**Background**
Tank farms and loading docks need a water cannon that can be aimed from a safe distance. We want a fixed, electric, remote-controlled fire water monitor that throws either a straight jet or a fog. Dealers also show it dry, on a display base.

**Goals**
- Pass 80 L/s at 1.2 MPa at the nozzle; withstand 1.6 MPa.
- Turn through 270° and tilt from −30° to +70°, both at 6°/s, stopping by itself at each end.
- Change from jet to full fog within 6 s.
- Hold its aim with the power off and water running.
- If power fails, one person aims it with at most 200 N of hand force and both hands free. Motor drive returns without a manual reset.
- Show the water pressure at the monitor.

**Constraints**
- 300 a year; a middle-priced product.
- Inlet mates with a DN100 PN16 flange: 220 mm across, eight 18 mm holes on a 180 mm circle.
- All moving parts stay within 0.8 m of the riser's axis.
- At most 125 kg with the display base, whose footprint is at most 600 × 600 mm.
- Outdoors, fresh water, explosive vapour possible: IP65 and flameproof to GB 3836.2.
- 220 V single phase. Radio, contactors and overload relays are in the customer's cabinet, which sends three four-core cables, 9 mm thick.
- Seals and motors can be changed on site without cutting or welding pipe.
- The maker has a general machine shop with sheet-metal work, welding and painting. It can buy castings, forgings, mouldings, extrusions, gears, heat treatment, plating and standard pipe fittings.

# The design

**What the water does to the machine**

At 1.2 MPa water leaves at √(2 × 1.2×10⁶ / 1000) = 49 m/s, so 80 L/s pushes back with 3.9 kN. At 1.6 MPa the flow rises to 92 L/s and the reaction to 5.2 kN. Pressure also tries to part each swivel: 1.6 MPa on a 126 mm seal is 20 kN. These two loads set the layout.

**1. Keep the jet's line on both axes**

The simplest route is riser, pan swivel, elbow, tilt swivel, elbow. With 127 mm elbows and a 125 mm swivel, the jet then lies 379 mm beside the pan axis, and the pan drive must hold 5.2 kN × 0.379 m = 2.0 kN m. Splitting the water into two balanced arms avoids that, but needs a second tilt swivel with its own seals.

I choose one loop. The pipe goes up, sideways, forward and down, then back through the tilt swivel, and a fourth elbow turns it into the jet. The jet crosses both axes, so the reaction asks almost no torque of either drive. The price is four elbows. In the 125 mm bore water runs at 6.5 m/s, a velocity head of 21 kPa, so the inlet needs somewhat more than 1.2 MPa.

The loop is DN125 short-radius elbow, 133 × 4 mm, in stainless 304. Its hoop stress at 1.6 MPa is 1.6 × 133 / 8 = 27 MPa. Bought elbows and two rolled lengths avoid a large cored casting that must be pressure-tight.

**2. Swivels that carry a tipping moment**

The reaction still tips the swivels. The worst is the pan swivel at −30°: 5.2 kN × 0.197 m = 1.0 kN m. One row of balls would take this poorly, so two rows of 15 mm balls stand 64 mm apart, one each side of the worm wheel. A bought slewing ring would need its own bolted flanges and protection from water.

The races are cut in the 304 spigots, housing and cover ring. They are soft and will bed in at the proof test. I estimate 1,600 MPa at the worst ball at 1.6 MPa. Soft 304 dents well below that, so the dents' depth and the play they leave must be worked out before release; if they are too deep, the races need hardened inserts.

Two O-rings of 4 mm cord seal the 126 mm bore, and a weep hole between them shows a leak. Twelve M6 screws hold each housing to the loop, so welding doesn't distort its races and it can be renewed.

An M4 screw locks each cover ring in its housing, because locking compound would need heat to let go. At 420 MPa its 8.8 mm² shear at 3.7 kN, or 340 N m at a radius of 93 mm; the whole joint drags with about 60. A dust ring closes the gap between cover ring and spigot. A retainer in two halves holds it from outside, so that it can be renewed with the shrunk wheel in place.

Both housings and actuators belong to the loop. The pan actuator therefore stays behind the nozzle; on the fixed base, it would stand in the path of the lowered nozzle.

**3. Aim that holds without a brake**

Tilt needs about 190 N m by my estimate:
- 76 for 31 kg of nozzle, drive and water at 0.25 m
- 52 for a jet 10 mm off line
- about 60 for seals and balls

A 180 W motor gives 1.2 N m at 1400 rpm. Spur gears 18:36, a three-start worm on 32 teeth and a single-start worm on 65 teeth make 1387:1. That gives 6.06°/s and, at an efficiency of 0.21, 350 N m.

The last worm's lead angle is 4.3°. It locks if friction exceeds about 0.07. A spur train would need a flameproof brake.

At 350 N m the phosphor bronze wheel's teeth carry 350 / 0.0815 = 4.3 kN. Over a root 6.4 mm thick and the 16 mm that bear, this is 42 MPa of shear. The worm's 30203 taper rollers take the same 4.3 kN as thrust.

A small worm on each actuator's output copies the joint's angle to two cams and limit switches. Hard stops lie 3° beyond.

**4. Hand drive with both hands free**

A lever slides a dog clutch 8 mm from the motor's wheel to the 168 mm handwheel. A small strut props it there. When the motor starts, a plate on its wheel topples the strut and a spring returns the clutch. With a poor worm efficiency of 0.3, 190 N m needs 190 / (65 × 0.3 × 0.084) = 116 N at the rim.

**5. One gap sets the flow; one sleeve shapes it**

Water leaves between the throat's 10 mm lip and a conical baffle. The 6.6 mm gap has 1,880 mm². At a discharge coefficient of 0.87 it passes 0.87 × 0.00188 × 49 = 0.080 m³/s, on a 120° cone. A sleeve moved 40 mm forward turns the fog into a jet.

A 60 W motor, a 32:3 worm pair and an M14 × 2 screw move the sleeve at 8.7 mm/s with about 1 kN. The screw locks itself.

**6. Cables and flameproof spaces**

Each motor, switch housing and gearcase has long metal joints, with O-rings or sealing compound against weather. The three site cables enter one junction box, where each live core has a fuse and all earths meet on a brass bar. Three conduits lead on to the drives. The one to the nozzle is 900 mm long, so that it can follow the tilt. The site cables cross the pan axis outside, in a slack loop.

**Making 300 a year**

- **Swivel housings:** sand-cast stainless, because a worm tube meets a drum. Bore, race and thread are turned in one chucking.
- **Actuator, motor and junction cases:** sand-cast A356, machined. Aluminium keeps mass down where no water runs. Castings need draft and cored rooms.
- **Handwheels:** gravity die-cast A356; 600 a year share one die.
- **Spigots, cover rings, loop flanges, nozzle body, sleeve:** turned from bar or tube. Each cover ring is screwed tight into its housing, and the two are drilled together for the locking screw; a new housing is drilled to its ring in the same way.
- **Power worms:** 42CrMo4, turned, hardened, with ground bearing seats. Their bronze wheels are turned and hobbed with a throat.
- **Plates, cams, fork, strut, dust retainers:** laser-cut, as is the inlet flange before it is turned. The plinth and its feet are cut and folded from 4 mm sheet.
- **Bought:** elbows, balls, bearings, seals, stators, rotors, switches, capacitors, glands, conduits, the 50 mm pressure gauge and fasteners.

**Putting it together**

1. Weld inlet, loop and outlet, and the feet to the plinth; screw the housings to the loop.
2. Fit each cover ring with its dust ring and retainer, hang it on its spigot, lay in the outer balls, then shrink on stop ring and wheel and fit the seals.
3. Bolt the inlet to the plinth and lower the loop onto it.
4. At the pan swivel, screw up the cover ring and lock it with its screw, feed the inner balls through a side hole and plug it, then screw in the worm and add its bearings. Push in the outlet and do the same at the tilt swivel.
5. Pack both swivels with grease; add actuators and shims.
6. Fit nozzle drive, nozzle body and sleeve, then the box and wiring. Set cams and switches.

For service, a motor comes off with four screws once its lead is freed from the terminals. To reach a swivel's water seals, take off the actuator, the worm's bearings, the worm and the stop screw, let out the inner balls, take out the cover ring's locking screw and turn the ring off with a hook spanner; the joint then pulls apart. Heat could light vapour on site, so the ring's thread has non-setting compound and turns off cold; the stop screw has medium locking compound, which a key breaks cold. At the tilt swivel, hang the nozzle in a sling before the actuator comes off: once the worm's bearings are out, nothing else holds it up. For a dust ring, none of this comes apart: take off the retainer's two halves, cut the old ring away and lay in a new one that is slit at a slant.

**Check against the brief**

- 80 L/s at 1.2 MPa: calculated; to be tested, as is the throw.
- 1.6 MPa: to be tested. The inlet flange is 22 mm thick, as a standard plate flange is; 18 mm would save about 0.65 kg, but fall 4 mm short of it.
- 270°, −30° to +70°, automatic stops: angles met, with switches set at ±135°, −30° and +70°; that the motors stop within the next 3° is to be tested.
- 6°/s: 6.06 at rated motor speed; to be tested. To start the tilt, the motor needs 190 / (1387 × 0.21) = 0.65 N m; its starting torque has still to be had from its maker.
- Jet to fog in 6 s: 4.6 s at rated speed; sleeve drag to be tested.
- Aim held without power: to be tested. Very good grease can bring friction near the locking limit; if the aim creeps, the last worm needs a smaller lead angle.
- Hand force of 200 N: 116 N calculated; to be tested.
- Free hands and automatic return: to be tested.
- Pressure shown: met, by a 0 to 25 bar gauge on the top pipe.
- DN100 PN16 bolt pattern: met, 220 mm across with eight 18 mm holes on 180 mm.
- 0.8 m radius: met, about 0.705 m.
- 125 kg: estimated at 112 kg; to be weighed.
- Display base: met, 590 × 500 mm over its feet. It is for dry display only, and its stability at full reach is to be tested. Without feet, at best 112 × 9.81 × 0.245 / (0.705 − 0.245) = 585 N on the nozzle's tip would overturn it, less than an adult weighs. So four feet are bolted down with M10 anchors, which the dealer chooses for the floor; it must not be shown unbolted. If 1,000 N hangs on the tip with the nozzle turned sideways, each of the two far feet holds at most 1,000 × (0.705 − 0.25) / 0.43 / 2 = 530 N. At 26 mm from the bend, that is 86 MPa in a foot 60 mm wide.
- IP65 and flameproof: to be tested.
- Supply and cables: met, with 220 V single-phase motors and three glands for 7 to 12 mm cable, but the slack loop depends on the installer, who must leave 1.5 m.
- Seals and motors changed on site: met for the motors and the water seals. The swivels' two dust rings sit behind the shrunk wheels, so whole new ones would need a workshop. Slit ones go in from outside, under the two-part retainers; their tightness is to be tested.
- Price: not costed.

Nothing limits the drive's torque. Two hands, or the motor at pull-out, can reach about 1.2 kN m against a hard stop, or 14.7 kN at the wheel: 144 MPa of shear across the tooth root, with bending still to be worked out. The teeth may take a set. This stays open: a shear pin between actuator and worm, or a stronger wheel, must be drawn before release. A slip clutch's torque would vary too much with the grease. Limit switches should keep the motor off the stops unless one fails. The switches don't stop a hand. A worm that barely locks has an efficiency of 0.5, so 200 N at the rim then gives 200 × 65 × 0.5 × 0.084 = 546 N m, or 65 MPa; whether the teeth bear even that depends on the same bending sum.

design.py (build123d, millimetres) builds the pieces and their assembly, and ends with product, the parts list, where each made piece names the folder of its shop programs. Its other words: bodies: what moves as one, the first standing still; joins: how the copies of a body hold; joints: a tree, each at 0 in the pose drawn; stops: copies that meet at the end of a range; couples: gears, screws, belts and cables; followers: pushed along until they touch; springs: their two ends; cables: drawn only; order: each copy with the way it comes from, and how far; show: about six seconds of the product at work; stands: false if it is held, hung or bolted down; mounted: what a wall, door or bench holds; yearly: how many are made in a year; spec: the ratings, loads, sizes and flows of such a product; drives: what moves each axis; tools: tool points with their payload. Part 1 of 5:

FILE: design.py
"""Electric remote-controlled fire water monitor, 80 L/s at 1.2 MPa, on its display plinth."""

import math
from collections import namedtuple

from build123d import *


FOOT = (Align.CENTER, Align.CENTER, Align.MIN)
HEAD = (Align.CENTER, Align.CENTER, Align.MAX)
PLUS_X, MINUS_X, PLUS_Y, MINUS_Y, PLUS_Z, MINUS_Z = (1, 0, 0), (-1, 0, 0), (0, 1, 0), (0, -1, 0), (0, 0, 1), (0, 0, -1)
COARSE = {2: 0.4, 2.5: 0.45, 3: 0.5, 4: 0.7, 5: 0.8, 6: 1, 8: 1.25, 10: 1.5, 12: 1.75, 14: 2, 16: 2}
BREAK = 0.5  # lead-in on every turned corner
LEAD_IN, LEAD_IN_L = 20, 1.3  # angle and length of the cone in a bore's mouth that an O-ring enters, to ISO 3601-2: it opens wider than the ring
TIGHT, TIGHT_8 = 0.01, 0.009  # on the seat of a bearing, and of one with an 8 mm bore: m5
END_FLOAT = 0.3  # of a shaft between two bearing seats
DRAFT = 1.5
BLEND = 3  # in the inside corners of castings
STOCK = 2.5  # on the machined faces of castings

# A turned piece about z. outside, bore: (diameter, z) corners; grooves: (floor diameter, from, to); threads: (diameter, pitch, from, to); rounds: (diameter, z, radius) of a corner.
Turned = namedtuple("Turned", "outside bore grooves inner_grooves threads inner_threads rounds", defaults=[()] * 6)
# A hole whose mouth is at `at` and looks along `out`. kind: drill, flat (flat floor), ream, bore or tap; lead: the length of an O-ring's lead-in; point: the drill's angle.
Drilled = namedtuple("Drilled", "kind d at out depth through pitch lead point", defaults=[False, None, 0, 140])
Gear = namedtuple("Gear", "module teeth helix start end backlash hollow", defaults=[None])  # hollow: the width of a worm wheel's hollow root, if its teeth run on straight beyond it
Worm = namedtuple("Worm", "module starts d start end thinned", defaults=[0])  # thinned: taken off the steel thread's thickness, and given to the wheel's teeth
Row = namedtuple("Row", "d z balls play")  # of balls on a circle; play: across, between its two races
Circlip = namedtuple("Circlip", "d thickness groove slot width lug lug_width hole gap")  # DIN 471 on a shaft, DIN 472 in a bore
Keyway = namedtuple("Keyway", "width depth length d z")  # in a shaft of diameter d, on its +x side, centred at z
CLIP_8, CLIP_12, CLIP_16 = Circlip(8, 0.8, 7.6, 0.9, 1.5, 3.2, 2.4, 1.2, 1.8), Circlip(12, 1, 11.5, 1.1, 1.8, 3.3, 3.4, 1.7, 3.3), Circlip(16, 1, 15.2, 1.1, 2.2, 3.7, 3.4, 1.7, 3.3)
CLIP_18, CLIP_20 = Circlip(18, 1.2, 17, 1.3, 2.4, 3.9, 4, 2, 3.6), Circlip(20, 1.2, 19, 1.3, 2.6, 4, 4, 2, 3.6)
CLIP_15, CLIP_35 = Circlip(15, 1, 14.3, 1.1, 2.2, 3.6, 3.4, 1.7, 3.3), Circlip(35, 1.5, 37, 1.6, 3.4, 5.4, 5, 2.5, 6.8)


def clip_groove(clip, start):
    return clip.groove, start, start + clip.slot


def steps(z, *rows):
    """Corners of a stepped outline that starts at z. A row is (diameter, to) or, for a cone, (diameter, last diameter, to)."""
    corners = []
    for *d, to in rows:
        corners += [c for c in ((d[0], z), (d[-1], to)) if c not in corners[-1:]]
        z = to
    return corners


def lead_in(d, length=LEAD_IN_L):
    """The diameter at the mouth of a bore's lead-in."""
    return round(d + 2 * length * math.tan(math.radians(LEAD_IN)), 2)


def polar(radius, angle):
    return radius * math.cos(math.radians(angle)), radius * math.sin(math.radians(angle))


def bolt_circle(d, count, first=0):
    return [polar(d / 2, first + 360 * k / count) for k in range(count)]


def corners(half_x, half_y, x=0, y=0):
    return [(x + i * half_x, y + j * half_y) for i, j in ((1, 1), (-1, 1), (-1, -1), (1, -1))]


def lead_angle(worm):
    return math.degrees(math.asin(worm.module * worm.starts / worm.d))


def worm_pitch(worm):
    return math.pi * worm.module / math.cos(math.radians(lead_angle(worm)))


def pitch_d(gear):
    return gear.module * gear.teeth / math.cos(math.radians(gear.helix))


def tip_d(gear):
    return round(pitch_d(gear) + 2 * gear.module, 2)


def rim_d(gear):
    """The outside of a worm wheel, on both sides of its throat; a steep wheel has less, or its tips would run to a point."""
    return round(tip_d(gear) + (1.5 if abs(gear.helix) < 10 else 1.2) * gear.module, 1)


# ---------------------------------------------------------------- axes and links
PAN_POSE = -4  # the loop, from square to the plinth
PAN_CLOCK = 7  # the pan worm, from the loop
ELEVATION = 54
TILT_WORM_RISE = 53
LOOP_FALL = 25  # the return bend falls toward the tilt swivel
PAN_RANGE = (-135, 135)
TILT_RANGE = (-30 - ELEVATION, 70 - ELEVATION)
SLEEVE_RANGE = (-40, 0)
OVERRUN = 3  # degrees or mm from where a limit switch trips to the hard stop
SLEEVE_STOPS = (SLEEVE_RANGE[0] - OVERRUN, SLEEVE_RANGE[1] + OVERRUN)

# ---------------------------------------------------------------- plinth and inlet
STAND_X, STAND_Y, STAND_H, STAND_T, STAND_R = 490, 500, 90, 4, 5
STAND_INSET = 16  # the flaps narrow toward the floor
FLOOR_FOOT, FLOOR_ANCHOR, FLOOR_FOOT_Y = (50, 40, 60), (30, 12), 180  # a foot's size out, up and along; its anchor's hole, from the flap, and the hole's diameter
WATERWAY = 110  # bore of the swivels
FLANGE_D, FLANGE_T, FLANGE_PCD, FLANGE_SOCKET = 220, 22, 180, 8  # flat face; diameter and bolt circle mate with DN100 PN16 to EN 1092-1
SPIGOT_D = 140
INLET_FLANGE = Turned(steps(0, (FLANGE_D, FLANGE_T)), steps(0, (WATERWAY, FLANGE_SOCKET), (SPIGOT_D + 0.3, FLANGE_T)))
FLANGE_BOLTS = bolt_circle(FLANGE_PCD, 8, 22.5)
INLET_FLANGE_HOLES = [Drilled("drill", 18, (x, y, FLANGE_T), PLUS_Z, FLANGE_T, True) for x, y in FLANGE_BOLTS]
STAND_BOLTS, STAND_HOLE = FLANGE_BOLTS[::2], 14
STAND_CLAMPS, STAND_CLAMP_HOLE = bolt_circle(FLANGE_PCD, 4), 6  # under the flange; they hold the plinth on the mill while its edges are broken

# ---------------------------------------------------------------- swivel: z toward the loop, from the plane of the worm, which lies along x
PAN_WORM_H = 138  # above the flange's face
SWIVEL_WORM = Worm(2.5, 1, 33, -28, 28, thinned=0.8)
SWIVEL_HOLLOW = 16  # beyond it the wheel's teeth run on straight to both faces, and buttress the part that bears
SWIVEL_GEAR = Gear(2.5, 65, lead_angle(SWIVEL_WORM), -12, 12, 0.4, SWIVEL_HOLLOW)  # the wheels that carry power have a throat, and touch their worms along lines
WORM_OFFSET = 98
DRUM_D, DRUM_END, DRUM_SHOULDER, SEAM_Z, PAIR_D, PAIR_T = 196, -35, 38.5, 72, 186, 10
TUBE_D, TUBE_TAIL, TUBE_HEAD, TUBE_BORE = 58, -88, 98, 40
FOOT_W, FOOT_SCREW, TUBE_FLANGE_T = 76, 29, 8
# A row of balls stands on each side of the wheel, so that the jet's moment has a long arm. The inner row runs in the housing and takes most of the thrust, at 50 degrees;
# the outer row runs in a cup of the cover ring, at 26 degrees. Both bear well inside the lips, and bed in at the proof test
BALL_D, RACE_R = 15, 7.6
INNER_ROW, OUTER_ROW = ROWS = Row(134, 32, 27, 0.14), Row(140.6, -32, 29, 0.04)
RACE_LAND, RACE_GAP, CUP_DROP = 133.4, 0.6, 0.07  # the cup lies a little lower than the spigot's race, so that both rows take up their end play together
WHEEL_SEAT, WHEEL_HUB, SEAL_LAND, SEAL_Z, GREASE_SEAL_Z, DUST_Z = 134, -13, 126, 61.5, 50.5, -45.35
STOP_Z, STOP_RING_T, STOP_RING_R, STOP_RING_STOCK, STOP_LUG_R, STOP_DOG_D = -17.2, 8, 77, 1, 83.5, 8.5
FILL_ANGLE = 90  # balls, grease and stop screw go in on the far side
WEEP_ANGLE = 150  # the low side of the tilt swivel
SPIGOT_END, THRUST_T, PAIR_PILOT = 65.9, 1, 5  # on the thrust ring, the inner races stand in line to take their balls
SPIGOT_TURN = -90  # its first key faces the worm
TILT_SPIGOT_END = -50
PIPE_D, PIPE_WALL, ELBOW_R = 133, 4, 127  # DN125 short-radius elbows to GB/T 12459; the two straight lengths are rolled to match
PIPE_BORE = PIPE_D - 2 * PIPE_WALL
SPIGOT_HEAD = ((SPIGOT_D, WHEEL_HUB - STOP_RING_T), (WHEEL_SEAT + 0.09, SWIVEL_GEAR.end), (RACE_LAND, 43.5), (SEAL_LAND - 0.5, 64.5), (SEAL_LAND - 0.5, SEAL_LAND - 1.6, SPIGOT_END))
SEAL_GROOVE = 119.4
SPIGOT_SEALS = [(SEAL_GROOVE, z - 2.7, z + 2.7) for z in (SEAL_Z, GREASE_SEAL_Z)]
SPIGOT_FOOT = ((SPIGOT_D, FLANGE_T - PAN_WORM_H), (SPIGOT_D + 2 * BLEND, FLANGE_T - PAN_WORM_H + 0.3), (SPIGOT_D + 2 * BLEND, SPIGOT_D, FLANGE_T - PAN_WORM_H + BLEND))  # a lip that seats on the flange, and runs into the weld
PAN_SPIGOT = Turned(steps(FLANGE_SOCKET - PAN_WORM_H, *SPIGOT_FOOT, *SPIGOT_HEAD), steps(FLANGE_SOCKET - PAN_WORM_H, (WATERWAY, SPIGOT_END)), SPIGOT_SEALS)
TILT_SPIGOT = Turned(steps(TILT_SPIGOT_END, (PIPE_D, SPIGOT_D, -47), *SPIGOT_HEAD), steps(TILT_SPIGOT_END, (PIPE_BORE, WATERWAY, -36), (WATERWAY, SPIGOT_END)), SPIGOT_SEALS)
SPIGOT_KEY, SPIGOT_KEY_TURNS = Keyway(8, 4, 36, WHEEL_SEAT, -5), (0, 180)  # two opposite keys, each through stop ring and wheel
# The stop ring is shrunk on the seat as the wheel is, H7/s6, so that its grip and both keys share a stall against the stop
STOP_RING_BORE = steps(0, (WHEEL_SEAT + 2 * BREAK, WHEEL_SEAT, BREAK), (WHEEL_SEAT, STOP_RING_T - BREAK), (WHEEL_SEAT, WHEEL_SEAT + 2 * BREAK, STOP_RING_T))


def race_d(row, inner):
    """The circle on which the section of a row's inner or outer race is centred."""
    return round(row.d + (2 * RACE_R - BALL_D - row.play / 2) * (1 if inner else -1), 2)


def radial(kind, d, radius, angle, z, depth, **more):
    return Drilled(kind, d, (*polar(radius, angle), z), (*polar(1, angle), 0), depth, **more)


# Where the stop screw meets the lug, as angles on the spigot: at the pan joint the housing turns, at the tilt joint the spigot.
PAN_STOPS, TILT_STOPS = ([FILL_ANGLE - SPIGOT_TURN + turn * (end + math.copysign(OVERRUN, end)) for end in ends] for ends, turn in ((PAN_RANGE, 1), (TILT_RANGE, -1)))
WHEEL_RIM_D, WHEEL_BEVEL = rim_d(SWIVEL_GEAR), 2  # the rim is bevelled on both sides; the stop screw's cone passes under it
WHEEL_SIDE_D = WHEEL_RIM_D - 2 * WHEEL_BEVEL
SWIVEL_WHEEL = Turned(steps(WHEEL_HUB, (150, SWIVEL_GEAR.start), (WHEEL_SIDE_D, WHEEL_RIM_D, SWIVEL_GEAR.start + WHEEL_BEVEL), (WHEEL_RIM_D, SWIVEL_GEAR.end - WHEEL_BEVEL), (WHEEL_RIM_D, WHEEL_SIDE_D, SWIVEL_GEAR.end)),
                      steps(WHEEL_HUB, (WHEEL_SEAT, SWIVEL_GEAR.end)))
HOUSING_NECK = steps(DRUM_SHOULDER, (175, 52), (169, SEAM_Z - PAIR_T), (PAIR_D, SEAM_Z))
RING_FACE, RING_BOSS_D, RING_BOSS_FACE = -45, 172, -47
RING_LOCK = polar(93.1, 45)  # a screw through the cover ring into the housing's end; the two are drilled together
RETAINER_D, RETAINER_T, RETAINER_SCREWS = 170, 2, bolt_circle(161, 6)  # two halves close the dust ring's groove, so that a slit ring can be laid in on site
RING_THREAD, RING_PILOT, RING_PILOT_TO, RING_TOP = (175, 1.5), 177, OUTER_ROW.z, -23.5  # the pilot takes the outer row's side load
PAIR_SEAL, PAIR_SEAL_W, PAIR_SEAL_BORE = 125.7, 3.2, 129.8
HOUSING_MOUTH = steps(SEAM_Z - 6, (SEAL_LAND, SEAM_Z - PAIR_SEAL_W), (PAIR_SEAL_BORE, SEAM_Z - LEAD_IN_L), (PAIR_SEAL_BORE, lead_in(PAIR_SEAL_BORE), SEAM_Z))
LAND_FROM, LAND_LEAD = 47, 2.2  # the spigot's thicker seals take a longer lead-in
CHAMBER_ROOF, PAIR_SEAT, PAIR_SCREWS = 16, 22, bolt_circle(159, 12, 15)  # screwed to the loop flange from the wheel's chamber, so that no weld pulls the races
HOUSING_LAND = RACE_LAND + 2 * RACE_GAP
HOUSING_BORE = Turned((), steps(DRUM_END, (RING_PILOT, RING_PILOT_TO), (RING_THREAD[0] + 2 * BREAK, RING_THREAD[0], RING_PILOT_TO + BREAK), (RING_THREAD[0], RING_TOP + 0.5),
                                (173.4, CHAMBER_ROOF), (HOUSING_LAND, 44), (HOUSING_LAND, lead_in(SEAL_LAND, LAND_LEAD), LAND_FROM - LAND_LEAD),
                                (lead_in(SEAL_LAND, LAND_LEAD), SEAL_LAND, LAND_FROM)) + HOUSING_MOUTH[1:],
                      inner_threads=[(*RING_THREAD, RING_PILOT_TO, RING_TOP + 0.5)])
TAIL_SCREWS, FOOT_SCREWS = bolt_circle(49, 4, 45), corners(FOOT_SCREW, FOOT_SCREW)
BACK_FACE_D, BACK_FACE_W, BACK_FACE_AT = 42, 4, corners(FOOT_SCREW, 43.5, -WORM_OFFSET)  # a side cutter faces the seats behind the flange
# The inner row is filled through a reamed hole. The race goes on across the nose of its plug, 0.03 deeper; the flats of its head, in a slot, keep it square
FILL_D, FILL_SEAT, FILL_SLOT, FILL_SLOT_L, FILL_HEAD_D, FILL_HEAD_T, FILL_RELIEF, FILL_SCREW = 18, 87, 20, 31, 36, 6, 0.03, 13.5
FILL_SEAL, FILL_SEAL_Z, FILL_TOP, FILL_FLATS = FILL_D - 3.3, FILL_SEAT - 4, FILL_SEAT + FILL_HEAD_T, FILL_SLOT - 0.06
FILL_HOLES = [radial("ream", FILL_D, FILL_SEAT, FILL_ANGLE, INNER_ROW.z, FILL_SEAT - RACE_LAND / 2, through=True, lead=LEAD_IN_L), *(Drilled("tap", 4, (k * FILL_SCREW, FILL_SEAT, INNER_ROW.z), PLUS_Y, 7.5) for k in (-1, 1))]
BALL_PLUG = Turned(steps(HOUSING_LAND / 2, (FILL_D - 0.03, FILL_SEAT), (FILL_HEAD_D, FILL_TOP)), grooves=[(FILL_SEAL, FILL_SEAL_Z - 1.35, FILL_SEAL_Z + 1.35)])  # z from the swivel's axis
BALL_PLUG_HOLES = [*(Drilled("drill", 4.5, (k * FILL_SCREW, 0, FILL_TOP), PLUS_Z, FILL_HEAD_T, True) for k in (-1, 1)), Drilled("tap", 6, (0, 0, FILL_TOP), PLUS_Z, 7),
                   Drilled("drill", 3, (0, 0, FILL_TOP), PLUS_Z, FILL_TOP - HOUSING_LAND / 2, True)]
# What passes the water seal is stopped by the grease seal, and runs out between the two, in sight.
# The groove lets the water seal slide past the hole, and a second lead-in takes the seal up to its land again
WEEP_Z, WEEP_FROM, WEEP_TO, WEEP_D = 54.8, 53.2, 56, lead_in(SEAL_LAND, LAND_LEAD)
WEEP_HOLE = radial("drill", 3, HOUSING_NECK[2][0] / 2, WEEP_ANGLE, WEEP_Z, 22, through=True)
WEEP_GROOVE = steps(WEEP_FROM, (WEEP_D, WEEP_TO), (WEEP_D, SEAL_LAND, WEEP_TO + LAND_LEAD))
PAIR_HOLES = [Drilled("drill", 6.6, (x, y, SEAM_Z), PLUS_Z, SEAM_Z - PAIR_SEAT, True) for x, y in PAIR_SCREWS]
PAIR_SPOTS = [Drilled("flat", 11, (x, y, CHAMBER_ROOF), MINUS_Z, PAIR_SEAT - CHAMBER_ROOF) for x, y in PAIR_SCREWS]


def oil_hole(at, out, depth):
    """A spot face, and the tapped hole in it, for an oil plug that seats at `at`."""
    return [Drilled("flat", 11, tuple(Vector(at) + Vector(out) * 2), out, 2), Drilled("tap", 5, at, out, depth, True)]


TUBE_OIL_HOLE = oil_hole((9, 0.8 - WORM_OFFSET - TUBE_D / 2, 0), MINUS_Y, 8.5)
STOP_HOLE = radial("tap", 12, DRUM_D / 2, FILL_ANGLE, STOP_Z, 14, through=True)
# The chamber is packed with grease. A nipple feeds each race, and what they drive out leaves by a relief valve
RELIEF_THREAD = (10, 1)
RELIEF_HOLES = [radial("flat", 14, DRUM_D / 2 + 0.5, FILL_ANGLE, 0, 1.5), radial("tap", RELIEF_THREAD[0], DRUM_D / 2 - 1, FILL_ANGLE, 0, 11, through=True, pitch=RELIEF_THREAD[1])]
HOUSING_HOLES = [
    *(Drilled("bore", TUBE_BORE, (end, -WORM_OFFSET, 0), out, abs(end), True) for end, out in ((TUBE_HEAD, PLUS_X), (TUBE_TAIL, MINUS_X))),
    *(Drilled("drill", 6.6, (TUBE_HEAD, y - WORM_OFFSET, z), PLUS_X, TUBE_FLANGE_T + 1, True) for y, z in FOOT_SCREWS),
    *(Drilled("tap", 5, (TUBE_TAIL, y - WORM_OFFSET, z), MINUS_X, 10) for y, z in TAIL_SCREWS),
    *FILL_HOLES, STOP_HOLE, *RELIEF_HOLES, *PAIR_SPOTS, *TUBE_OIL_HOLE, Drilled("tap", 4, (*RING_LOCK, DRUM_END), MINUS_Z, 8)]
CUP_D, CUP_Z = race_d(OUTER_ROW, False), OUTER_ROW.z - CUP_DROP  # open above its middle, it needs no filling hole
COVER_RING = Turned(steps(RING_BOSS_FACE, (RING_BOSS_D, RING_FACE), (DRUM_D - 1, DRUM_END), (RING_PILOT - 0.04, RING_PILOT_TO), (RING_THREAD[0], RING_TOP)),
                    steps(RING_BOSS_FACE, (SPIGOT_D + 4, DUST_Z + 1.65), (SPIGOT_D + RACE_GAP, CUP_Z), (CUP_D + 2 * RACE_R, RING_TOP)),
                    [(172.7, RING_PILOT_TO, RING_PILOT_TO + 2.5)], threads=[(*RING_THREAD, RING_TOP, RING_PILOT_TO + 2.5)])
RING_NIPPLE_Z, RING_DUCT_RISE, RING_DUCT_L = (RING_FACE + DRUM_END) / 2, 50, 19  # the duct comes out in the cup's wall, above the balls' track
RING_DUCT_WAY = (0, *polar(1, 180 - RING_DUCT_RISE))
RING_HOLES = [radial("tap", 6, (DRUM_D - 1) / 2, FILL_ANGLE, RING_NIPPLE_Z, 7), Drilled("drill", 3, tuple(Vector(0, 88, RING_NIPPLE_Z) + Vector(RING_DUCT_WAY) * RING_DUCT_L), RING_DUCT_WAY, RING_DUCT_L),
              Drilled("drill", 4.5, (*RING_LOCK, RING_FACE), MINUS_Z, DRUM_END - RING_FACE, True), *(Drilled("tap", 3, (x, y, RING_BOSS_FACE), MINUS_Z, 7) for x, y in RETAINER_SCREWS),
              *(radial("flat", 6, (DRUM_D - 1) / 2, angle, RING_NIPPLE_Z, 6) for angle in (0, 120, 240))]  # the last three take a hook spanner
PIPE_SEAT = 3  # the elbow ends this far from the flange pair's seam
ELBOW_SOCKET, LOOP_FLANGE_T = PIPE_D + 3, 12  # the socket takes an elbow at the top of its tolerance; its lip is bevelled for the weld
LOOP_FLANGE = Turned(steps(-PAIR_PILOT, (PAIR_SEAL, 0), (PAIR_D, LOOP_FLANGE_T), (ELBOW_SOCKET + 12, ELBOW_SOCKET + 5, LOOP_FLANGE_T + BLEND)),
                     steps(-PAIR_PILOT, (WATERWAY, WATERWAY + 10, PIPE_SEAT), (ELBOW_SOCKET, LOOP_FLANGE_T - 4), (ELBOW_SOCKET, ELBOW_SOCKET + 3, LOOP_FLANGE_T + BLEND)))
LOOP_FLANGE_HOLES = [Drilled("tap", 6, (x, y, 0), MINUS_Z, 6.6) for x, y in PAIR_SCREWS]
PILOT, CONE_W, CAP_T, SHIM_T = 4, 13.25, 7, 1  # CONE_W: bearing 30203; the shim is chosen on assembly, for 0.05 of end play
CUP_TAIL, CUP_HEAD = TUBE_TAIL + PILOT, TUBE_HEAD - PILOT
DOG_W, DOG_FROM, DOG_TO = 7, 4, 9.5  # tongue and slot between worm and actuator, from the actuator's foot
WORM_SHAFT = Turned(steps(CUP_TAIL + 1, (17 + TIGHT, CUP_TAIL + CONE_W), (24, SWIVEL_WORM.start), (SWIVEL_WORM.d + 2 * SWIVEL_WORM.module, SWIVEL_WORM.end),
                          (24, CUP_HEAD - CONE_W), (17 + TIGHT, TUBE_HEAD + 1), (17 + TIGHT, 16.2, TUBE_HEAD + DOG_FROM - 1), (16.2, TUBE_HEAD + DOG_TO - 0.5)))
TAIL_CAP = Turned(steps(-CAP_T, (TUBE_D, 0), (TUBE_BORE - 0.05, PILOT - SHIM_T)), steps(1, (33, PILOT - SHIM_T)))
TAIL_CAP_HOLES = [Drilled("drill", 5.5, (x, y, -CAP_T), MINUS_Z, CAP_T, True) for x, y in TAIL_SCREWS]
GLAND_T, WORM_SEAL, WORM_SEAL_Z, GLAND_SEAL, GLAND_SEAL_Z = 11.5, (17, 30, 7), 3.3, 38.7, 6.5  # the two seals shut the actuator off from the swivel
GLAND = Turned(steps(-PILOT, (TUBE_BORE - 0.05, 0.3), (41.95, GLAND_T)), steps(-PILOT, (WORM_SEAL[1], WORM_SEAL_Z), (28, WORM_SEAL_Z + 3), (34, GLAND_T)),
               [(GLAND_SEAL, GLAND_SEAL_Z - 1.35, GLAND_SEAL_Z + 1.35)])  # centres the actuator, and passes the worm's thrust to it

# ---------------------------------------------------------------- loop
LOOP_START = STAND_H + PAN_WORM_H + SEAM_Z + PIPE_SEAT
LOOP_TOP = LOOP_START + ELBOW_R
TILT_WORM_Y = ELBOW_R - TILT_SPIGOT_END  # so that the jet's line crosses the pan axis
RETURN_Y = TILT_WORM_Y + SEAM_Z + PIPE_SEAT
TOP_PIPE_L = RETURN_Y - ELBOW_R
TILT_X, TILT_DROP = polar(2 * ELBOW_R, LOOP_FALL)
GAUGE_Y, GAUGE_BOSS_D, GAUGE_BOSS_H, GAUGE_THREAD = 181, 20, 17, (13.16, 1.337)  # G1/4
GAUGE_BOSS = Turned(steps(-5, (GAUGE_BOSS_D - 0.2, GAUGE_BOSS_H)), steps(-5, (GAUGE_THREAD[0], GAUGE_BOSS_H)), inner_threads=[(*GAUGE_THREAD, GAUGE_BOSS_H, -5)])
TOP_PIPE_HOLE = Drilled("drill", GAUGE_BOSS_D, (PIPE_D / 2, 0, GAUGE_Y - ELBOW_R), PLUS_X, 8, True)

# ---------------------------------------------------------------- junction box: z outward from its back, y along the pipe, x downward
BOX_LEAN, BOX_Y, BOX_OUT, BOX_DOWN = 22, 167, 89, 26  # the middle of its back, from the top pipe's axis
BOX_W, BOX_H, BOX_WALL, BOX_CORNER, BOX_FRONT = 178, 75, 9, 8, 15
BOX_THREAD, BOX_EAR_T, BOX_EARS = (150, 2), 9, [(66, -104), (-66, 104)]
LID_SEAL, LID_SEAL_W, LID_SEAL_BORE = 146.8, 3.4, 151
BOX_BORE = steps(BOX_H - BOX_FRONT, (BOX_THREAD[0], BOX_H - LID_SEAL_W), (LID_SEAL_BORE, BOX_H - LEAD_IN_L), (LID_SEAL_BORE, lead_in(LID_SEAL_BORE), BOX_H))
GLAND_Z, GLAND_THREAD, GLAND_SEAT = 36, (20, 1.5), BOX_W / 2 - 2  # M20 x 1.5 entries, spot-faced
BOX_ENTRIES = [Drilled("tap", GLAND_THREAD[0], at, out, BOX_WALL, True, GLAND_THREAD[1]) for at, out in (
    ((-33, -GLAND_SEAT, GLAND_Z), MINUS_Y), ((37, -GLAND_SEAT, GLAND_Z), MINUS_Y), ((-40, GLAND_SEAT, GLAND_Z), PLUS_Y),
    *(((GLAND_SEAT, y, GLAND_Z), PLUS_X) for y in (-42, 0, 42)))]
SPOT_D, BOX_GATE_FACE = 32, BOX_W / 2 + 0.7
BOARD_X, BOARD_Y, BOARD_T, BOARD_Z, BOARD_HOLE = 88, 104, 1.6, 16, 3.2
BOARD_SCREWS, EARTH_SCREW = corners(39, 47), (58, 21)
# No earth passes the board: each core lands on a brass bar, which is screwed to two bare posts of the box. A screw on the far side takes the site's bonding strap
BAR, BAR_Y, BAR_WAYS, BAR_PITCH, BAR_WIRE_Z, BAR_SCREW = (68, 8, 12), 59.5, 8, 6.5, 6, 30
BAR_SCREWS = [(k * BAR_SCREW, BAR_Y) for k in (-1, 1)]
BOND_HOLES = [Drilled("flat", 14, (62, GLAND_SEAT + 4, 66), PLUS_Y, 4), Drilled("tap", 6, (62, GLAND_SEAT, 66), PLUS_Y, 11)]
BOX_HOLES = [*BOX_ENTRIES, *(Drilled("drill", 9, (x, y, BOX_EAR_T), PLUS_Z, BOX_EAR_T, True) for x, y in BOX_EARS),
             *(Drilled("tap", 3, (x, y, BOARD_Z), PLUS_Z, 7) for x, y in BOARD_SCREWS), *(Drilled("tap", 4, (x, y, BOARD_Z), PLUS_Z, 9.5) for x, y in (EARTH_SCREW, *BAR_SCREWS))]
LID_D, LID_RIM, LID_CROWN_D, LID_H, LID_TURN = 172, 8, 158, 17, -20
LID_SKIRT = steps(-BOX_FRONT, (BOX_THREAD[0], -LID_SEAL_W), (LID_SEAL, 0))
LID_ROOM = [(138, -BOX_FRONT - STOCK), (136, LID_RIM - 2), (132, LID_RIM)]
LID_LUGS = [(x, y) for x in (-6, 6) for y in (-65, 65)]
PLATE_T, SADDLE_T, SADDLE_Y, SADDLE_HALF, SADDLE_FOOT = 5, 6, (-22, 46), 58, 42  # behind the box
BOX_PLATE_HOLE = 9
LABEL, LABEL_AT = (32, 58, 0.5), 26

# ---------------------------------------------------------------- actuator: x from its foot toward the handwheel, y toward the motor, z toward the cap
DRIVE_WORM = Worm(1.5, 3, 20, -15, 15)
DRIVE_X, WHEEL_W, TEETH_W, WHEEL_BODY_D = 72, 14, 11, 44
WHEEL_FROM, WHEEL_TO = DRIVE_X - WHEEL_W / 2, DRIVE_X + WHEEL_W / 2
DRIVE_GEAR = Gear(1.5, 32, lead_angle(DRIVE_WORM), DRIVE_X - TEETH_W / 2, DRIVE_X + TEETH_W / 2, 0.5)
DRIVE_OFFSET = round((DRIVE_WORM.d + pitch_d(DRIVE_GEAR)) / 2, 2)
PINION_GEAR, MOTOR_GEAR = Gear(1, 18, 0, 59, 71, 0.1), Gear(1, 36, 0, 60, 70, 0.1)
MOTOR_Z = DRIVE_OFFSET - (pitch_d(PINION_GEAR) + pitch_d(MOTOR_GEAR)) / 2
COUNTER_X, COUNTER_Y = 40, 27.5
COUNTER_WORM = Worm(0.5, 1, 22.5, COUNTER_X - 5, COUNTER_X + 5)
COUNTER_GEAR = Gear(0.5, SWIVEL_GEAR.teeth, lead_angle(COUNTER_WORM), -2.5, 2.5, 0.12)  # the counter copies the joint's angle; it turns only cams, and needs no throat
FOOT_T, NECK_D, BARREL_D, BARREL_FROM, END_D, END_FROM, CASE_END = 24, 60, 84, 52, 95, 106, 130
END_RING_D, END_RIB_D = 90, 14  # a rib runs to each of the end cover's screws
CHAMBER_D, CHAMBER_FROM, CASE_NECK_BORE = 70, 60, 34
DRUM_R, DRUM_FROM, DRUM_TOP, DRUM_BORE, DRUM_FLOOR, LUG_PCD, LUG_R, LUG_FROM = 64, 62, 97, 112, 58, 136, 8.5, 66
PAD_Y, NAMEPLATE_AT, NAMEPLATE = -52, (86, 17), (40, 48, 0.5)
LEVER_X, LEVER_Z, LEVER_FACE, LEVER_BOSS_D, LEVER_TURN = 88, -25, -57, 28, 19.5
MOTOR_W, MOTOR_FACE, MOTOR_SCREW, POCKET_D, POCKET_LOBE_D, POCKET_FLOOR, SHIELD_PILOT = 104, 78, 42, 44, 41, 47.5, 84
PLUG_Z, PLUG_THREAD, COUNTER_BOSS_D, COUNTER_ROOF = -46, (36, 1.5), 48, 6
LUGS, END_SCREWS, MOTOR_SCREWS = bolt_circle(LUG_PCD, 4, 45), bolt_circle(83, 4), corners(MOTOR_SCREW, MOTOR_SCREW)
SWITCH_PITCH, SWITCH_T, ROLLER_X, ROLLER_PRESSED = 9.5, 6.4, 7.1, 14  # 20 x 10 microswitch with a roller lever: it trips at 14.8 and bottoms at 13.6
CAM_R, CAM_LOBE, CAM_NOSE, CAM_T = 9.5, 12.6, 4, 6
CAM_LEAD = 16  # degrees before a lobe's peak, its switch trips
SWITCH_AT = (COUNTER_X - ROLLER_X, COUNTER_Y - CAM_LOBE - ROLLER_PRESSED)
# Each switch is screwed to a carrier that insulates it, and that slides 1 mm either way on its own screws to take up the switch's tolerance
CARRIER_X, CARRIER_Y, CARRIER_T, CARRIER_GAP, CARRIER_HOLE, CARRIER_SCREWS = (-11, 20.5), (-12, 8), 4, 9, 5, [(15.5, -7), (15.5, 3)]
CARRIER_HOLES = [*(Drilled("drill", CARRIER_HOLE, (x, y, CARRIER_T), PLUS_Z, CARRIER_T, True) for x, y in CARRIER_SCREWS),
                 *(Drilled("tap", 2, (k * SWITCH_PITCH / 2, 0, CARRIER_T), PLUS_Z, CARRIER_T, True) for k in (-1, 1))]
DECKS = [DRUM_FLOOR + CARRIER_T + k * (CARRIER_T + CARRIER_GAP) for k in (0, 1)]  # on which the two switches and their cams lie
STRIP_AT, STRIP_SCREW, CAPACITOR_AT, CAPACITOR_EAR = (72, -34), 16, (90, 4), 31
# The motor's lead is potted in one bush, which stands out of the shield and plugs into the case over a flame path of 13 mm. From there it lies loose in a duct to the terminals
LEAD_HOLE, LEAD_BUSH_L, LEAD_WELL, LEAD_WELL_TO, SHIELD_LEAD_AT, PILOT_FLOOR = 10, 38, 7, -10, (31, 10), MOTOR_FACE - 4
LEAD_BUSH = Turned(steps(-LEAD_BUSH_L, (LEAD_HOLE - 0.1, 0), (13, 2)), steps(-LEAD_BUSH_L, (LEAD_WELL, LEAD_WELL_TO), (LEAD_WELL, 5, LEAD_WELL_TO + 0.4), (5, 2)))
LEAD_BEND, LEAD_DUCT_RISE, LEAD_DUCT_L = Vector(DRIVE_X + SHIELD_LEAD_AT[0], 54, MOTOR_Z + SHIELD_LEAD_AT[1]), 60, 41
LEAD_DUCT_WAY = (0, *polar(1, 180 - LEAD_DUCT_RISE))
LEAD_DUCT = Drilled("drill", 12, tuple(LEAD_BEND + Vector(LEAD_DUCT_WAY) * LEAD_DUCT_L), LEAD_DUCT_WAY, LEAD_DUCT_L, point=118)
DUCT_SPOT_D, DUCT_SPOT_DEPTH = 18, 16  # a spot face in the switch housing's floor, square to the duct, starts its drill
DUCT_SPOT = Drilled("flat", DUCT_SPOT_D, tuple(Vector(LEAD_DUCT.at) + Vector(LEAD_DUCT_WAY) * DUCT_SPOT_DEPTH), LEAD_DUCT_WAY, DUCT_SPOT_DEPTH)
WORM_TAIL, WORM_BEARING = (-36, -31), (32, 43)  # a 688 that passes the wheel on the shaft, and a 6202 that takes the thrust both ways
CASE_EARTH = (106, -26)
CAP_SEAL, CAP_SEAL_W, CAP_SEAL_LEAD = DRUM_BORE + 3.2, 2.7, 1.1
FOOT_HOLES = [Drilled("tap", 6, (0, y, z), MINUS_X, 14) for y, z in FOOT_SCREWS]
CASE_HOLES = [
    Drilled("flat", CASE_NECK_BORE, (0, 0, 0), MINUS_X, CHAMBER_FROM + 2, True), Drilled("bore", 42, (0, 0, 0), MINUS_X, GLAND_T + 12, lead=LEAD_IN_L), *FOOT_HOLES,
    Drilled("flat", CHAMBER_D, (CASE_END, 0, 0), PLUS_X, CASE_END - CHAMBER_FROM), Drilled("bore", CHAMBER_D + 1, (CASE_END, 0, 0), PLUS_X, 6),
    *(Drilled("tap", 5, (CASE_END, y, z), PLUS_X, 12) for y, z in END_SCREWS),
    Drilled("flat", DRUM_BORE, (DRIVE_X, 0, DRUM_TOP), PLUS_Z, DRUM_TOP - DRUM_FLOOR), Drilled("flat", CAP_SEAL, (DRIVE_X, 0, DRUM_TOP), PLUS_Z, CAP_SEAL_W, lead=CAP_SEAL_LEAD),
    *(Drilled("tap", 6, (DRIVE_X + x, y, DRUM_TOP), PLUS_Z, 14) for x, y in LUGS),
    Drilled("flat", PLUG_THREAD[0] - PLUG_THREAD[1], (COUNTER_X, COUNTER_Y, PLUG_Z), MINUS_Z, COUNTER_ROOF - PLUG_Z),
    Drilled("tap", PLUG_THREAD[0], (COUNTER_X, COUNTER_Y, PLUG_Z), MINUS_Z, 15, True, PLUG_THREAD[1]),
    Drilled("ream", 8, (COUNTER_X, COUNTER_Y, COUNTER_ROOF), MINUS_Z, DRUM_FLOOR - COUNTER_ROOF, True),
    Drilled("ream", 10, (LEVER_X, LEVER_FACE, LEVER_Z), MINUS_Y, 94, lead=LEAD_IN_L),
    *(Drilled("flat", d, (DRIVE_X, MOTOR_FACE, z), PLUS_Y, MOTOR_FACE - POCKET_FLOOR) for d, z in ((POCKET_LOBE_D, DRIVE_OFFSET), (POCKET_D, MOTOR_Z))),
    Drilled("bore", SHIELD_PILOT, (DRIVE_X, MOTOR_FACE, MOTOR_Z), PLUS_Y, MOTOR_FACE - PILOT_FLOOR), *(Drilled("tap", 6, (DRIVE_X + x, MOTOR_FACE, MOTOR_Z + z), PLUS_Y, 14) for x, z in MOTOR_SCREWS),
    Drilled("ream", LEAD_HOLE, (LEAD_BEND.X, PILOT_FLOOR, LEAD_BEND.Z), PLUS_Y, PILOT_FLOOR - LEAD_BEND.Y),
    Drilled("bore", CLIP_35.d, (DRIVE_X, POCKET_FLOOR, DRIVE_OFFSET), PLUS_Y, POCKET_FLOOR - WORM_BEARING[0]),
    Drilled("flat", 25, (DRIVE_X, WORM_BEARING[0], DRIVE_OFFSET), PLUS_Y, WORM_BEARING[0] - WORM_TAIL[1] - 1), Drilled("ream", 16, (DRIVE_X, WORM_TAIL[1] + 1, DRIVE_OFFSET), PLUS_Y, 7)]
CASE_GROOVE = Drilled("flat", CLIP_35.groove, (DRIVE_X, WORM_BEARING[1] + CLIP_35.slot, DRIVE_OFFSET), PLUS_Y, CLIP_35.slot)
CASE_JIG_HOLES = [
    *(Drilled("tap", 3, (SWITCH_AT[0] + x, SWITCH_AT[1] + y, DRUM_FLOOR), PLUS_Z, 9) for x, y in CARRIER_SCREWS),
    *(Drilled("tap", 2.5, (STRIP_AT[0] + k * STRIP_SCREW, STRIP_AT[1], DRUM_FLOOR), PLUS_Z, 6) for k in (-1, 1)),
    Drilled("tap", 4, (CAPACITOR_AT[0] - CAPACITOR_EAR, CAPACITOR_AT[1], DRUM_FLOOR), PLUS_Z, 6.5), Drilled("tap", 4, (*CASE_EARTH, DRUM_FLOOR), PLUS_Z, 8), LEAD_DUCT]
CASE_SPOTS = [Drilled("flat", 50, (COUNTER_X, COUNTER_Y, PLUG_Z - 6), MINUS_Z, 6), Drilled("flat", 34, (LEVER_X, LEVER_FACE - 4, LEVER_Z), MINUS_Y, 4)]
CAP_R, CAP_H, CAP_ROUND, CAP_RIM, CAP_WALL, CAP_ENTRY_Y, CAP_ENTRY_Z, CAP_BOSS_D = 61, 49, 8, 8, 6, -86, 25, 33
CAP_SPIGOT = steps(-15.5, (DRUM_BORE - 0.1, 0))  # 12.5 of flame path below the seal, to GB 3836.2
CAP_HOLES = [*(Drilled("drill", 6.6, (x, y, CAP_RIM), PLUS_Z, CAP_RIM, True) for x, y in LUGS),
             Drilled("tap", GLAND_THREAD[0], (0, CAP_ENTRY_Y, CAP_ENTRY_Z), MINUS_Y, 14, True, GLAND_THREAD[1]), Drilled("drill", 18.5, (0, CAP_ENTRY_Y, CAP_ENTRY_Z), MINUS_Y, 38, True)]
CAP_LUG_H, CAP_GUSSET, CAP_GUSSET_T = 13, (34, -48), 4  # the screws' heads are sunk in the lugs; a gusset stands on each side of the entry
CAP_SPOTS = [Drilled("flat", 12, (x, y, CAP_LUG_H), PLUS_Z, CAP_LUG_H - CAP_RIM) for x, y in LUGS]
CAP_LABEL, CAP_PANEL, CAP_PANEL_X, PANEL_H = (16, 36, 0.5), (16, 88), 12, 1.2
SHIELD_T, SHIELD_LIP, STATOR_D, SHELL_D, SHELL_FLANGE, MOTOR_END = 14, 3, 80, 92, 10, 228
SHELL_FACE = MOTOR_FACE + SHIELD_T
STACK, REAR_BEARING = (118, 190), (208, 219)
SHRINK_FIT = 0.08  # the shell is warmed to take the stator
SHELL_BORE = steps(SHELL_FACE, (STATOR_D, SHELL_FACE + 10), (STATOR_D - SHRINK_FIT, STACK[1]), (STATOR_D - 4, REAR_BEARING[0] - 1), (35, REAR_BEARING[1] + END_FLOAT), (29, REAR_BEARING[1] + 2))
SHELL_HOLES = [Drilled("drill", 6.6, (x, y, SHELL_FACE + SHELL_FLANGE), PLUS_Z, SHELL_FLANGE, True) for x, y in MOTOR_SCREWS]
# Shell and shield are a flameproof enclosure of their own, to GB 3836.2: their joint is 6 of spigot and 12 of face, and the shaft passes the shield with a gap of 0.2 over 13.5 mm.
# Two sunk screws keep the motor together while it is off the case
SHIELD_SPIGOT, SHAFT_WAY, UNIT_SCREWS, UNIT_SINK = 6, 10, [(42, -28), (-42, 28)], 3.5
SHIELD_TOP = SHELL_FACE + SHIELD_SPIGOT
FRONT_BEARING = SHIELD_TOP - 8
SHELL_TAPS = [Drilled("tap", 3, (x, y, SHELL_FACE), MINUS_Z, 6.5) for x, y in UNIT_SCREWS]

SHIELD_HOLES = [
    Drilled("bore", 26, (0, 0, SHIELD_TOP), PLUS_Z, 8), Drilled("flat", 20, (0, 0, FRONT_BEARING), PLUS_Z, 1.5),
    Drilled("ream", SHAFT_WAY, (0, 0, FRONT_BEARING - 1.5), PLUS_Z, FRONT_BEARING - 1.5 - MOTOR_FACE + SHIELD_LIP, True),
    *(Drilled("drill", 6.6, (x, y, SHELL_FACE), PLUS_Z, SHIELD_T, True) for x, y in MOTOR_SCREWS),
    *(Drilled("drill", 3.4, (x, y, SHELL_FACE), PLUS_Z, SHIELD_T, True) for x, y in UNIT_SCREWS), *(Drilled("flat", 6.5, (x, y, MOTOR_FACE), MINUS_Z, UNIT_SINK) for x, y in UNIT_SCREWS),
    Drilled("ream", LEAD_HOLE, (SHIELD_LEAD_AT[0], -SHIELD_LEAD_AT[1], SHIELD_TOP), PLUS_Z, SHIELD_TOP - MOTOR_FACE + SHIELD_LIP, True)]
PINION_CLIP, GEAR_CLIP = PINION_GEAR.start - 1, MOTOR_GEAR.end + 2.1
MOTOR_SHAFT = Turned(steps(PINION_CLIP - 2, (7.98, PINION_GEAR.end), (SHAFT_WAY - 0.2, FRONT_BEARING - 1), (10 + TIGHT, FRONT_BEARING + 8), (14, STACK[0]), (16.05, STACK[1]), (19, REAR_BEARING[0]), (15 + TIGHT, REAR_BEARING[1])),
                     grooves=[clip_groove(CLIP_8, PINION_CLIP)])
MOTOR_KEY = Keyway(2, 1.2, 10, 8, (PINION_GEAR.start + PINION_GEAR.end) / 2)
PINION = Turned(steps(PINION_GEAR.start, (tip_d(PINION_GEAR), PINION_GEAR.end)), steps(PINION_GEAR.start, (8, PINION_GEAR.end)))
SPUR_GEAR = Turned(steps(MOTOR_GEAR.start, (tip_d(MOTOR_GEAR), MOTOR_GEAR.end), (20, MOTOR_GEAR.end + 2)), steps(MOTOR_GEAR.start, (12, MOTOR_GEAR.end + 2)))
DRIVE_WORM_D = DRIVE_WORM.d + 2 * DRIVE_WORM.module
DRIVE_COLLAR = steps(DRIVE_WORM.end + 6, (19, WORM_BEARING[0]))  # behind the worm's run-out
DRIVE_SHAFT = Turned(steps(WORM_TAIL[0], (8 + TIGHT_8, WORM_TAIL[1]), (10.4, DRIVE_WORM.start), (DRIVE_WORM_D, DRIVE_WORM.end), (DRIVE_COLLAR[0][0], WORM_BEARING[0]), (15 + TIGHT, WORM_BEARING[1] + 0.5),
                           (14.95, MOTOR_GEAR.start), (11.98, MOTOR_FACE - SHIELD_LIP - 0.5)),
                     grooves=[(15.5, DRIVE_WORM.end, DRIVE_COLLAR[0][1]), clip_groove(CLIP_15, WORM_BEARING[1]), clip_groove(CLIP_12, GEAR_CLIP)])
DRIVE_KEY = Keyway(4, 2.5, 10, 12, 66)
CLUTCH_D, CLUTCH_SHIFT, DOG_H, DOG_BORE = 38, 8, 4, 28  # the clutch shifts by twice its dogs' height
DOG_ANGLE, JAW_GAP = 75, 90  # two dogs with radial flanks, and the gaps that take them: the difference lets them drop right in at motor speed
WHEEL_FACE, JAW_D = WHEEL_TO + 4, CLUTCH_D + 0.8
CLUTCH_FROM, CLUTCH_TO, CLUTCH_GROOVE = WHEEL_FACE + DOG_H + 0.2, 105, (90.9, 97.2)
SPRING_FROM, SPRING_TO, SPRING_D, SPRING_WIRE, SPRING_COILS, SPRING_FREE = 100, 117, 24.5, 1.4, 2.5, 28
OUTPUT_SHAFT = Turned(steps(DOG_FROM, (19.9, GLAND_T - CLIP_20.slot), (20 + TIGHT, GLAND_T + 12), (25, 27), (20, COUNTER_WORM.start), (COUNTER_WORM.d + 2 * COUNTER_WORM.module, COUNTER_WORM.end),
                            (20.8, WHEEL_FROM), (17.95, CLUTCH_FROM), (15.95, SPRING_TO + 4), (9.95, CASE_END + 1)),
                      grooves=[clip_groove(CLIP_20, GLAND_T - CLIP_20.slot), clip_groove(CLIP_18, WHEEL_FACE + 0.1), clip_groove(CLIP_16, SPRING_TO + 1)])
CLUTCH_KEY = Keyway(5, 3, 20, 16, 99)
DRIVE_WHEEL = Turned(steps(WHEEL_FROM, (WHEEL_BODY_D, DRIVE_GEAR.start), (rim_d(DRIVE_GEAR), DRIVE_GEAR.end), (WHEEL_BODY_D, WHEEL_TO), (JAW_D, WHEEL_FACE + DOG_H)),
                     steps(WHEEL_FROM, (18, WHEEL_FACE), (DOG_BORE - 2, WHEEL_FACE + DOG_H)))
CLUTCH = Turned(steps(CLUTCH_FROM - DOG_H, (CLUTCH_D, CLUTCH_TO + DOG_H)), steps(CLUTCH_FROM - DOG_H, (DOG_BORE, CLUTCH_FROM), (16.4, 16, CLUTCH_FROM + 0.2), (16, SPRING_FROM), (26.5, CLUTCH_TO), (DOG_BORE, CLUTCH_TO + DOG_H)),
                [(DOG_BORE, *CLUTCH_GROOVE)])
CUP_FROM, HUB_FROM, HUB_TO = CLUTCH_TO + CLUTCH_SHIFT, CASE_END + 14, CASE_END + 34
BUSH, BUSH_TO = (10, 12, 10), CASE_END + 2  # carries the nose of the output shaft
HAND_SHAFT = Turned(steps(CUP_FROM, (CLUTCH_D, CASE_END - 4.2), (19.95, HUB_FROM), (13.98, HUB_TO - 0.5), (10, HUB_TO + 13)),
                    steps(CUP_FROM, (DOG_BORE, SPRING_TO + 4.5), (BUSH[1], BUSH_TO)), [(16.7, CASE_END + 4, CASE_END + 6.7), (7.7, HUB_TO - 0.5, HUB_TO + 2)], threads=[(10, 1.5, HUB_TO + 13, HUB_TO + 2)])
HAND_KEY = Keyway(5, 3, 18, 14, HUB_FROM + 9.8)
END_T = 7
END_COVER = Turned(steps(CASE_END - 4, (CHAMBER_D + 0.94, CASE_END), (END_D - 1, CASE_END + END_T), (64, 36, HUB_FROM - 2), (32, HUB_FROM - 0.2)), steps(CASE_END - 4, (20, HUB_FROM - 0.2)))
END_COVER_HOLES = [Drilled("drill", 5.5, (x, y, CASE_END + END_T), PLUS_Z, END_T, True) for x, y in END_SCREWS]
HANDWHEEL_D, RIM_W, RIM_T, RIM_X, SPOKE_W, SPOKE_T, HUB_D = 168, 15, 10, 174, 30, 6, 26
FORK_OUT, FORK_RISE, FORK_IN, FORK_T, FORK_TOP, FORK_FLAT, FORK_SCREW = 33, 2, 22, 8, 13, 2, 8
FORK_X, FORK_PIN_FROM = LEVER_X + FORK_FLAT, DOG_BORE / 2 + 1
# The latch: with the lever up, a strut on the fork's pin swings square to a plate on the wheel and props the clutch in the handwheel's jaws. When the motor starts, the plate topples it
STRUT_FROM, STRUT_T, STRUT_HUB, STRUT_L, STRUT_FOOT, STRUT_FACE, STRUT_SEAT = 20, 2.5, 4.5, 17.3, 2, 19.2, 26.3
PLATE_FACE, PIVOT_X = WHEEL_FACE - 0.5, FORK_X + FORK_T / 2
STRUT_PLATE = Turned(steps(WHEEL_TO, (49, 54, PLATE_FACE - 1.2), (54, PLATE_FACE)), steps(WHEEL_TO, (JAW_D - 0.06, PLATE_FACE)))
LATCH = math.degrees(math.asin((PLATE_FACE + STRUT_FACE - LEVER_X) / math.hypot(PIVOT_X - LEVER_X, LEVER_Z)) - math.atan2(PIVOT_X - LEVER_X, -LEVER_Z))  # the lever, as the strut holds it
TOPPLED = math.degrees(math.acos((PIVOT_X - PLATE_FACE - STRUT_FOOT) / STRUT_L))  # the strut, as it trails on the plate
STRUT_PIN = Turned(steps(FORK_PIN_FROM, (6, STRUT_FROM - 0.4), (4.95, STRUT_SEAT), (4.03, STRUT_SEAT + 6)))
HAIRPIN_WIRE, HAIRPIN_R, HAIRPIN_PITCH, HAIRPIN_COILS, HAIRPIN_LEG, HAIRPIN_PRELOAD = 0.4, 2.9, 0.45, 4, 11.5, 50  # its legs straddle a peg on the fork and one on the strut
FORK_PEG, STRUT_PEG, FORK_PEG_R = (2, 8), (3, 6), 10
HAIRPIN_LEAN = math.degrees(math.asin((HAIRPIN_R - (FORK_PEG[0] + HAIRPIN_WIRE) / 2) / FORK_PEG_R))
HAIRPIN_WRAP = 360 * HAIRPIN_COILS + 180 + 2 * HAIRPIN_LEAN - (TOPPLED - LATCH)
STRUT_PEG_AT = polar((HAIRPIN_R - (STRUT_PEG[0] + HAIRPIN_WIRE) / 2) / math.sin(math.radians(HAIRPIN_LEAN)), 90 + LATCH)
STRUT_HOLES = [Drilled("ream", d, (x, y, STRUT_T), PLUS_Z, STRUT_T, True) for d, (x, y) in ((5, (0, 0)), (STRUT_PEG[0] - 0.02, STRUT_PEG_AT))]
FORK_HOLES = [*(Drilled("drill", 4.5, (k * FORK_SCREW, LEVER_Z, FORK_T), PLUS_Z, FORK_T, True) for k in (-1, 1)),
              Drilled("ream", 5.98, (-FORK_OUT, 0, FORK_T / 2), MINUS_X, FORK_OUT - FORK_IN + 1, True),
              *(Drilled("ream", d, (FORK_OUT, y, FORK_T / 2), PLUS_X, FORK_OUT - STRUT_SEAT + 0.5, True) for d, y in ((4, 0), (FORK_PEG[0] - 0.02, FORK_PEG_R)))]
HANDLE_Y, HANDLE_L, HANDLE_SLANT = -70, 72, 10
LEVER_SHAFT = Turned(steps(HANDLE_Y - 8, (18, LEVER_FACE - 5), (30, LEVER_FACE - 0.2), (9.95, 34)), grooves=[(7.5, LEVER_FACE + 6, LEVER_FACE + 8)])
LEVER_FLAT = 25
HANDLE_WAY = (-math.cos(math.radians(HANDLE_SLANT)), 0, -math.sin(math.radians(HANDLE_SLANT)))
LEVER_HOLES = [Drilled("ream", 8, (10 * HANDLE_WAY[0], 0, HANDLE_Y + 10 * HANDLE_WAY[2]), HANDLE_WAY, 20, True), *(Drilled("tap", 4, (FORK_FLAT, 0, k * FORK_SCREW), PLUS_X, 7, True) for k in (-1, 1))]
LEVER_HANDLE = Turned(steps(-7, (7.96, 10), (10, HANDLE_L)))
COUNTER_CLIP = DRUM_FLOOR + 0.1
COUNTER_SHAFT = Turned(steps(COUNTER_GEAR.start - 2, (12, COUNTER_GEAR.start), (7.95, DECKS[1] + CAM_T + 0.5)), grooves=[clip_groove(CLIP_8, COUNTER_CLIP)])
COUNTER_WHEEL = Turned(steps(COUNTER_GEAR.start, (tip_d(COUNTER_GEAR), COUNTER_GEAR.end), (14, COUNTER_ROOF - 0.2)), steps(COUNTER_GEAR.start, (8, COUNTER_ROOF - 0.2)))
CAM_HOLES = [Drilled("ream", 8, (0, 0, CAM_T), PLUS_Z, CAM_T, True), Drilled("tap", 3, (0, CAM_R, CAM_T / 2), PLUS_Y, CAM_R - 3, True)]  # at the tripping point the screw faces the open side

# ---------------------------------------------------------------- nozzle: z along the jet, from the tilt axis
BODY_D, BODY_FROM, COLLAR_D, COLLAR_FROM, OUTLET_END, NOZZLE_THREAD = 148, 238, 154, 229, 217, (136, 2)
VANE_FROM, VANE_TO, VANE_T, VANE_BORE, STEM_D = 268, 328, 4, 130, 20
# The gap is narrowest at the end of the throat's rounded lip: 1880 mm2 pass 80 L/s at 1.2 MPa with a discharge coefficient of 0.87, on a fog cone of 120 degrees
THROAT_D, THROAT_Z, THROAT_R, FOG_ANGLE, GAP, BAFFLE_D = 84, 400, 10, 60, 6.6, 98
FLARE = 1 / math.tan(math.radians(FOG_ANGLE)) / 2  # rise of the cone for a millimetre of diameter
BODY_TO = round(THROAT_Z + (BODY_D - 6 - THROAT_D) * FLARE, 1)
BAFFLE_FROM = round(THROAT_Z + GAP / math.sin(math.radians(FOG_ANGLE)) - (THROAT_D - 24) * FLARE, 1)
BAFFLE_RIM = round(BAFFLE_FROM + (BAFFLE_D - 24) * FLARE, 1)
BAFFLE_TO = BAFFLE_RIM + 5
COUPLING_RING, SLEEVE_RING, SLEEVE_SEAL = 262, 385, 142.7
BANDS, BAND_W, BAND_T, BAND_SEAT = (313, 400), 10, 1.5, 144.85  # the sleeve runs on these, clear of the body
COUPLING = Turned(steps(OUTLET_END, (PIPE_D, COLLAR_FROM), (COLLAR_D, BODY_FROM), (NOZZLE_THREAD[0], 256), (VANE_BORE - 0.1, VANE_FROM)), steps(OUTLET_END, (PIPE_BORE, 116, BODY_FROM), (116, VANE_FROM)),
                  [(133, BODY_FROM, BODY_FROM + 4), (125.1, COUPLING_RING - 2, COUPLING_RING + 2)], threads=[(*NOZZLE_THREAD, 256, BODY_FROM + 4)])
LOCK_HOLES = [Drilled("tap", 4, (x, y, COLLAR_FROM), MINUS_Z, BODY_FROM - COLLAR_FROM, True) for x, y in bolt_circle(143, 6)]  # their screws jam the body's thread
NOZZLE_BODY = Turned(steps(BODY_FROM, (BODY_D - 0.6, BODY_TO)), steps(BODY_FROM, (NOZZLE_THREAD[0], 258), (VANE_BORE, VANE_TO), (116, 345), (116, THROAT_D, 392), (THROAT_D, THROAT_Z), (THROAT_D, BODY_D - 6, BODY_TO)),
                     [(SLEEVE_SEAL, SLEEVE_RING - 2, SLEEVE_RING + 2), *((BAND_SEAT, z - 0.1, z + BAND_W + 0.1) for z in BANDS)], [(136.5, 254, 258)], inner_threads=[(*NOZZLE_THREAD, BODY_FROM, 254)],
                     rounds=[(THROAT_D, THROAT_Z, THROAT_R)])
SLEEVE_D, SLEEVE_TO, POST_Z = 182, 462, 349
SLEEVE = Turned(steps(306, (166, 338), (SLEEVE_D, SLEEVE_TO)), steps(306, (BODY_D + 2, BODY_D, 309), (BODY_D, SLEEVE_TO - 8), (BODY_D, BODY_D + round(8 / FLARE), SLEEVE_TO)))
POST_SEAT, POST_D, ROD_OFFSET, ROD_CLOCK = 90, 20, 118, 6
SLEEVE_HOLE, SEAT_TO = Drilled("tap", 8, (0, -POST_SEAT, POST_Z), MINUS_Y, 10), POST_Z + 11
STEM_FLATS, STEM_NOSE = 10, (BAFFLE_TO + 12, BAFFLE_TO + 22)  # a spanner holds the stem here, and a pin spanner the baffle, while the nut is turned
STEM = Turned(steps(VANE_FROM - 14, (4, STEM_D, VANE_FROM), (STEM_D, BAFFLE_FROM - 8), (16, STEM_NOSE[0]), (13, STEM_NOSE[1])), grooves=[(13.7, BAFFLE_FROM - 8, BAFFLE_FROM - 5)], threads=[(16, 1.5, STEM_NOSE[0], BAFFLE_FROM - 5)])
BAFFLE_HOLES = [Drilled("drill", 6, (x, y, BAFFLE_TO), PLUS_Z, 6) for x, y in bolt_circle(60, 2)]
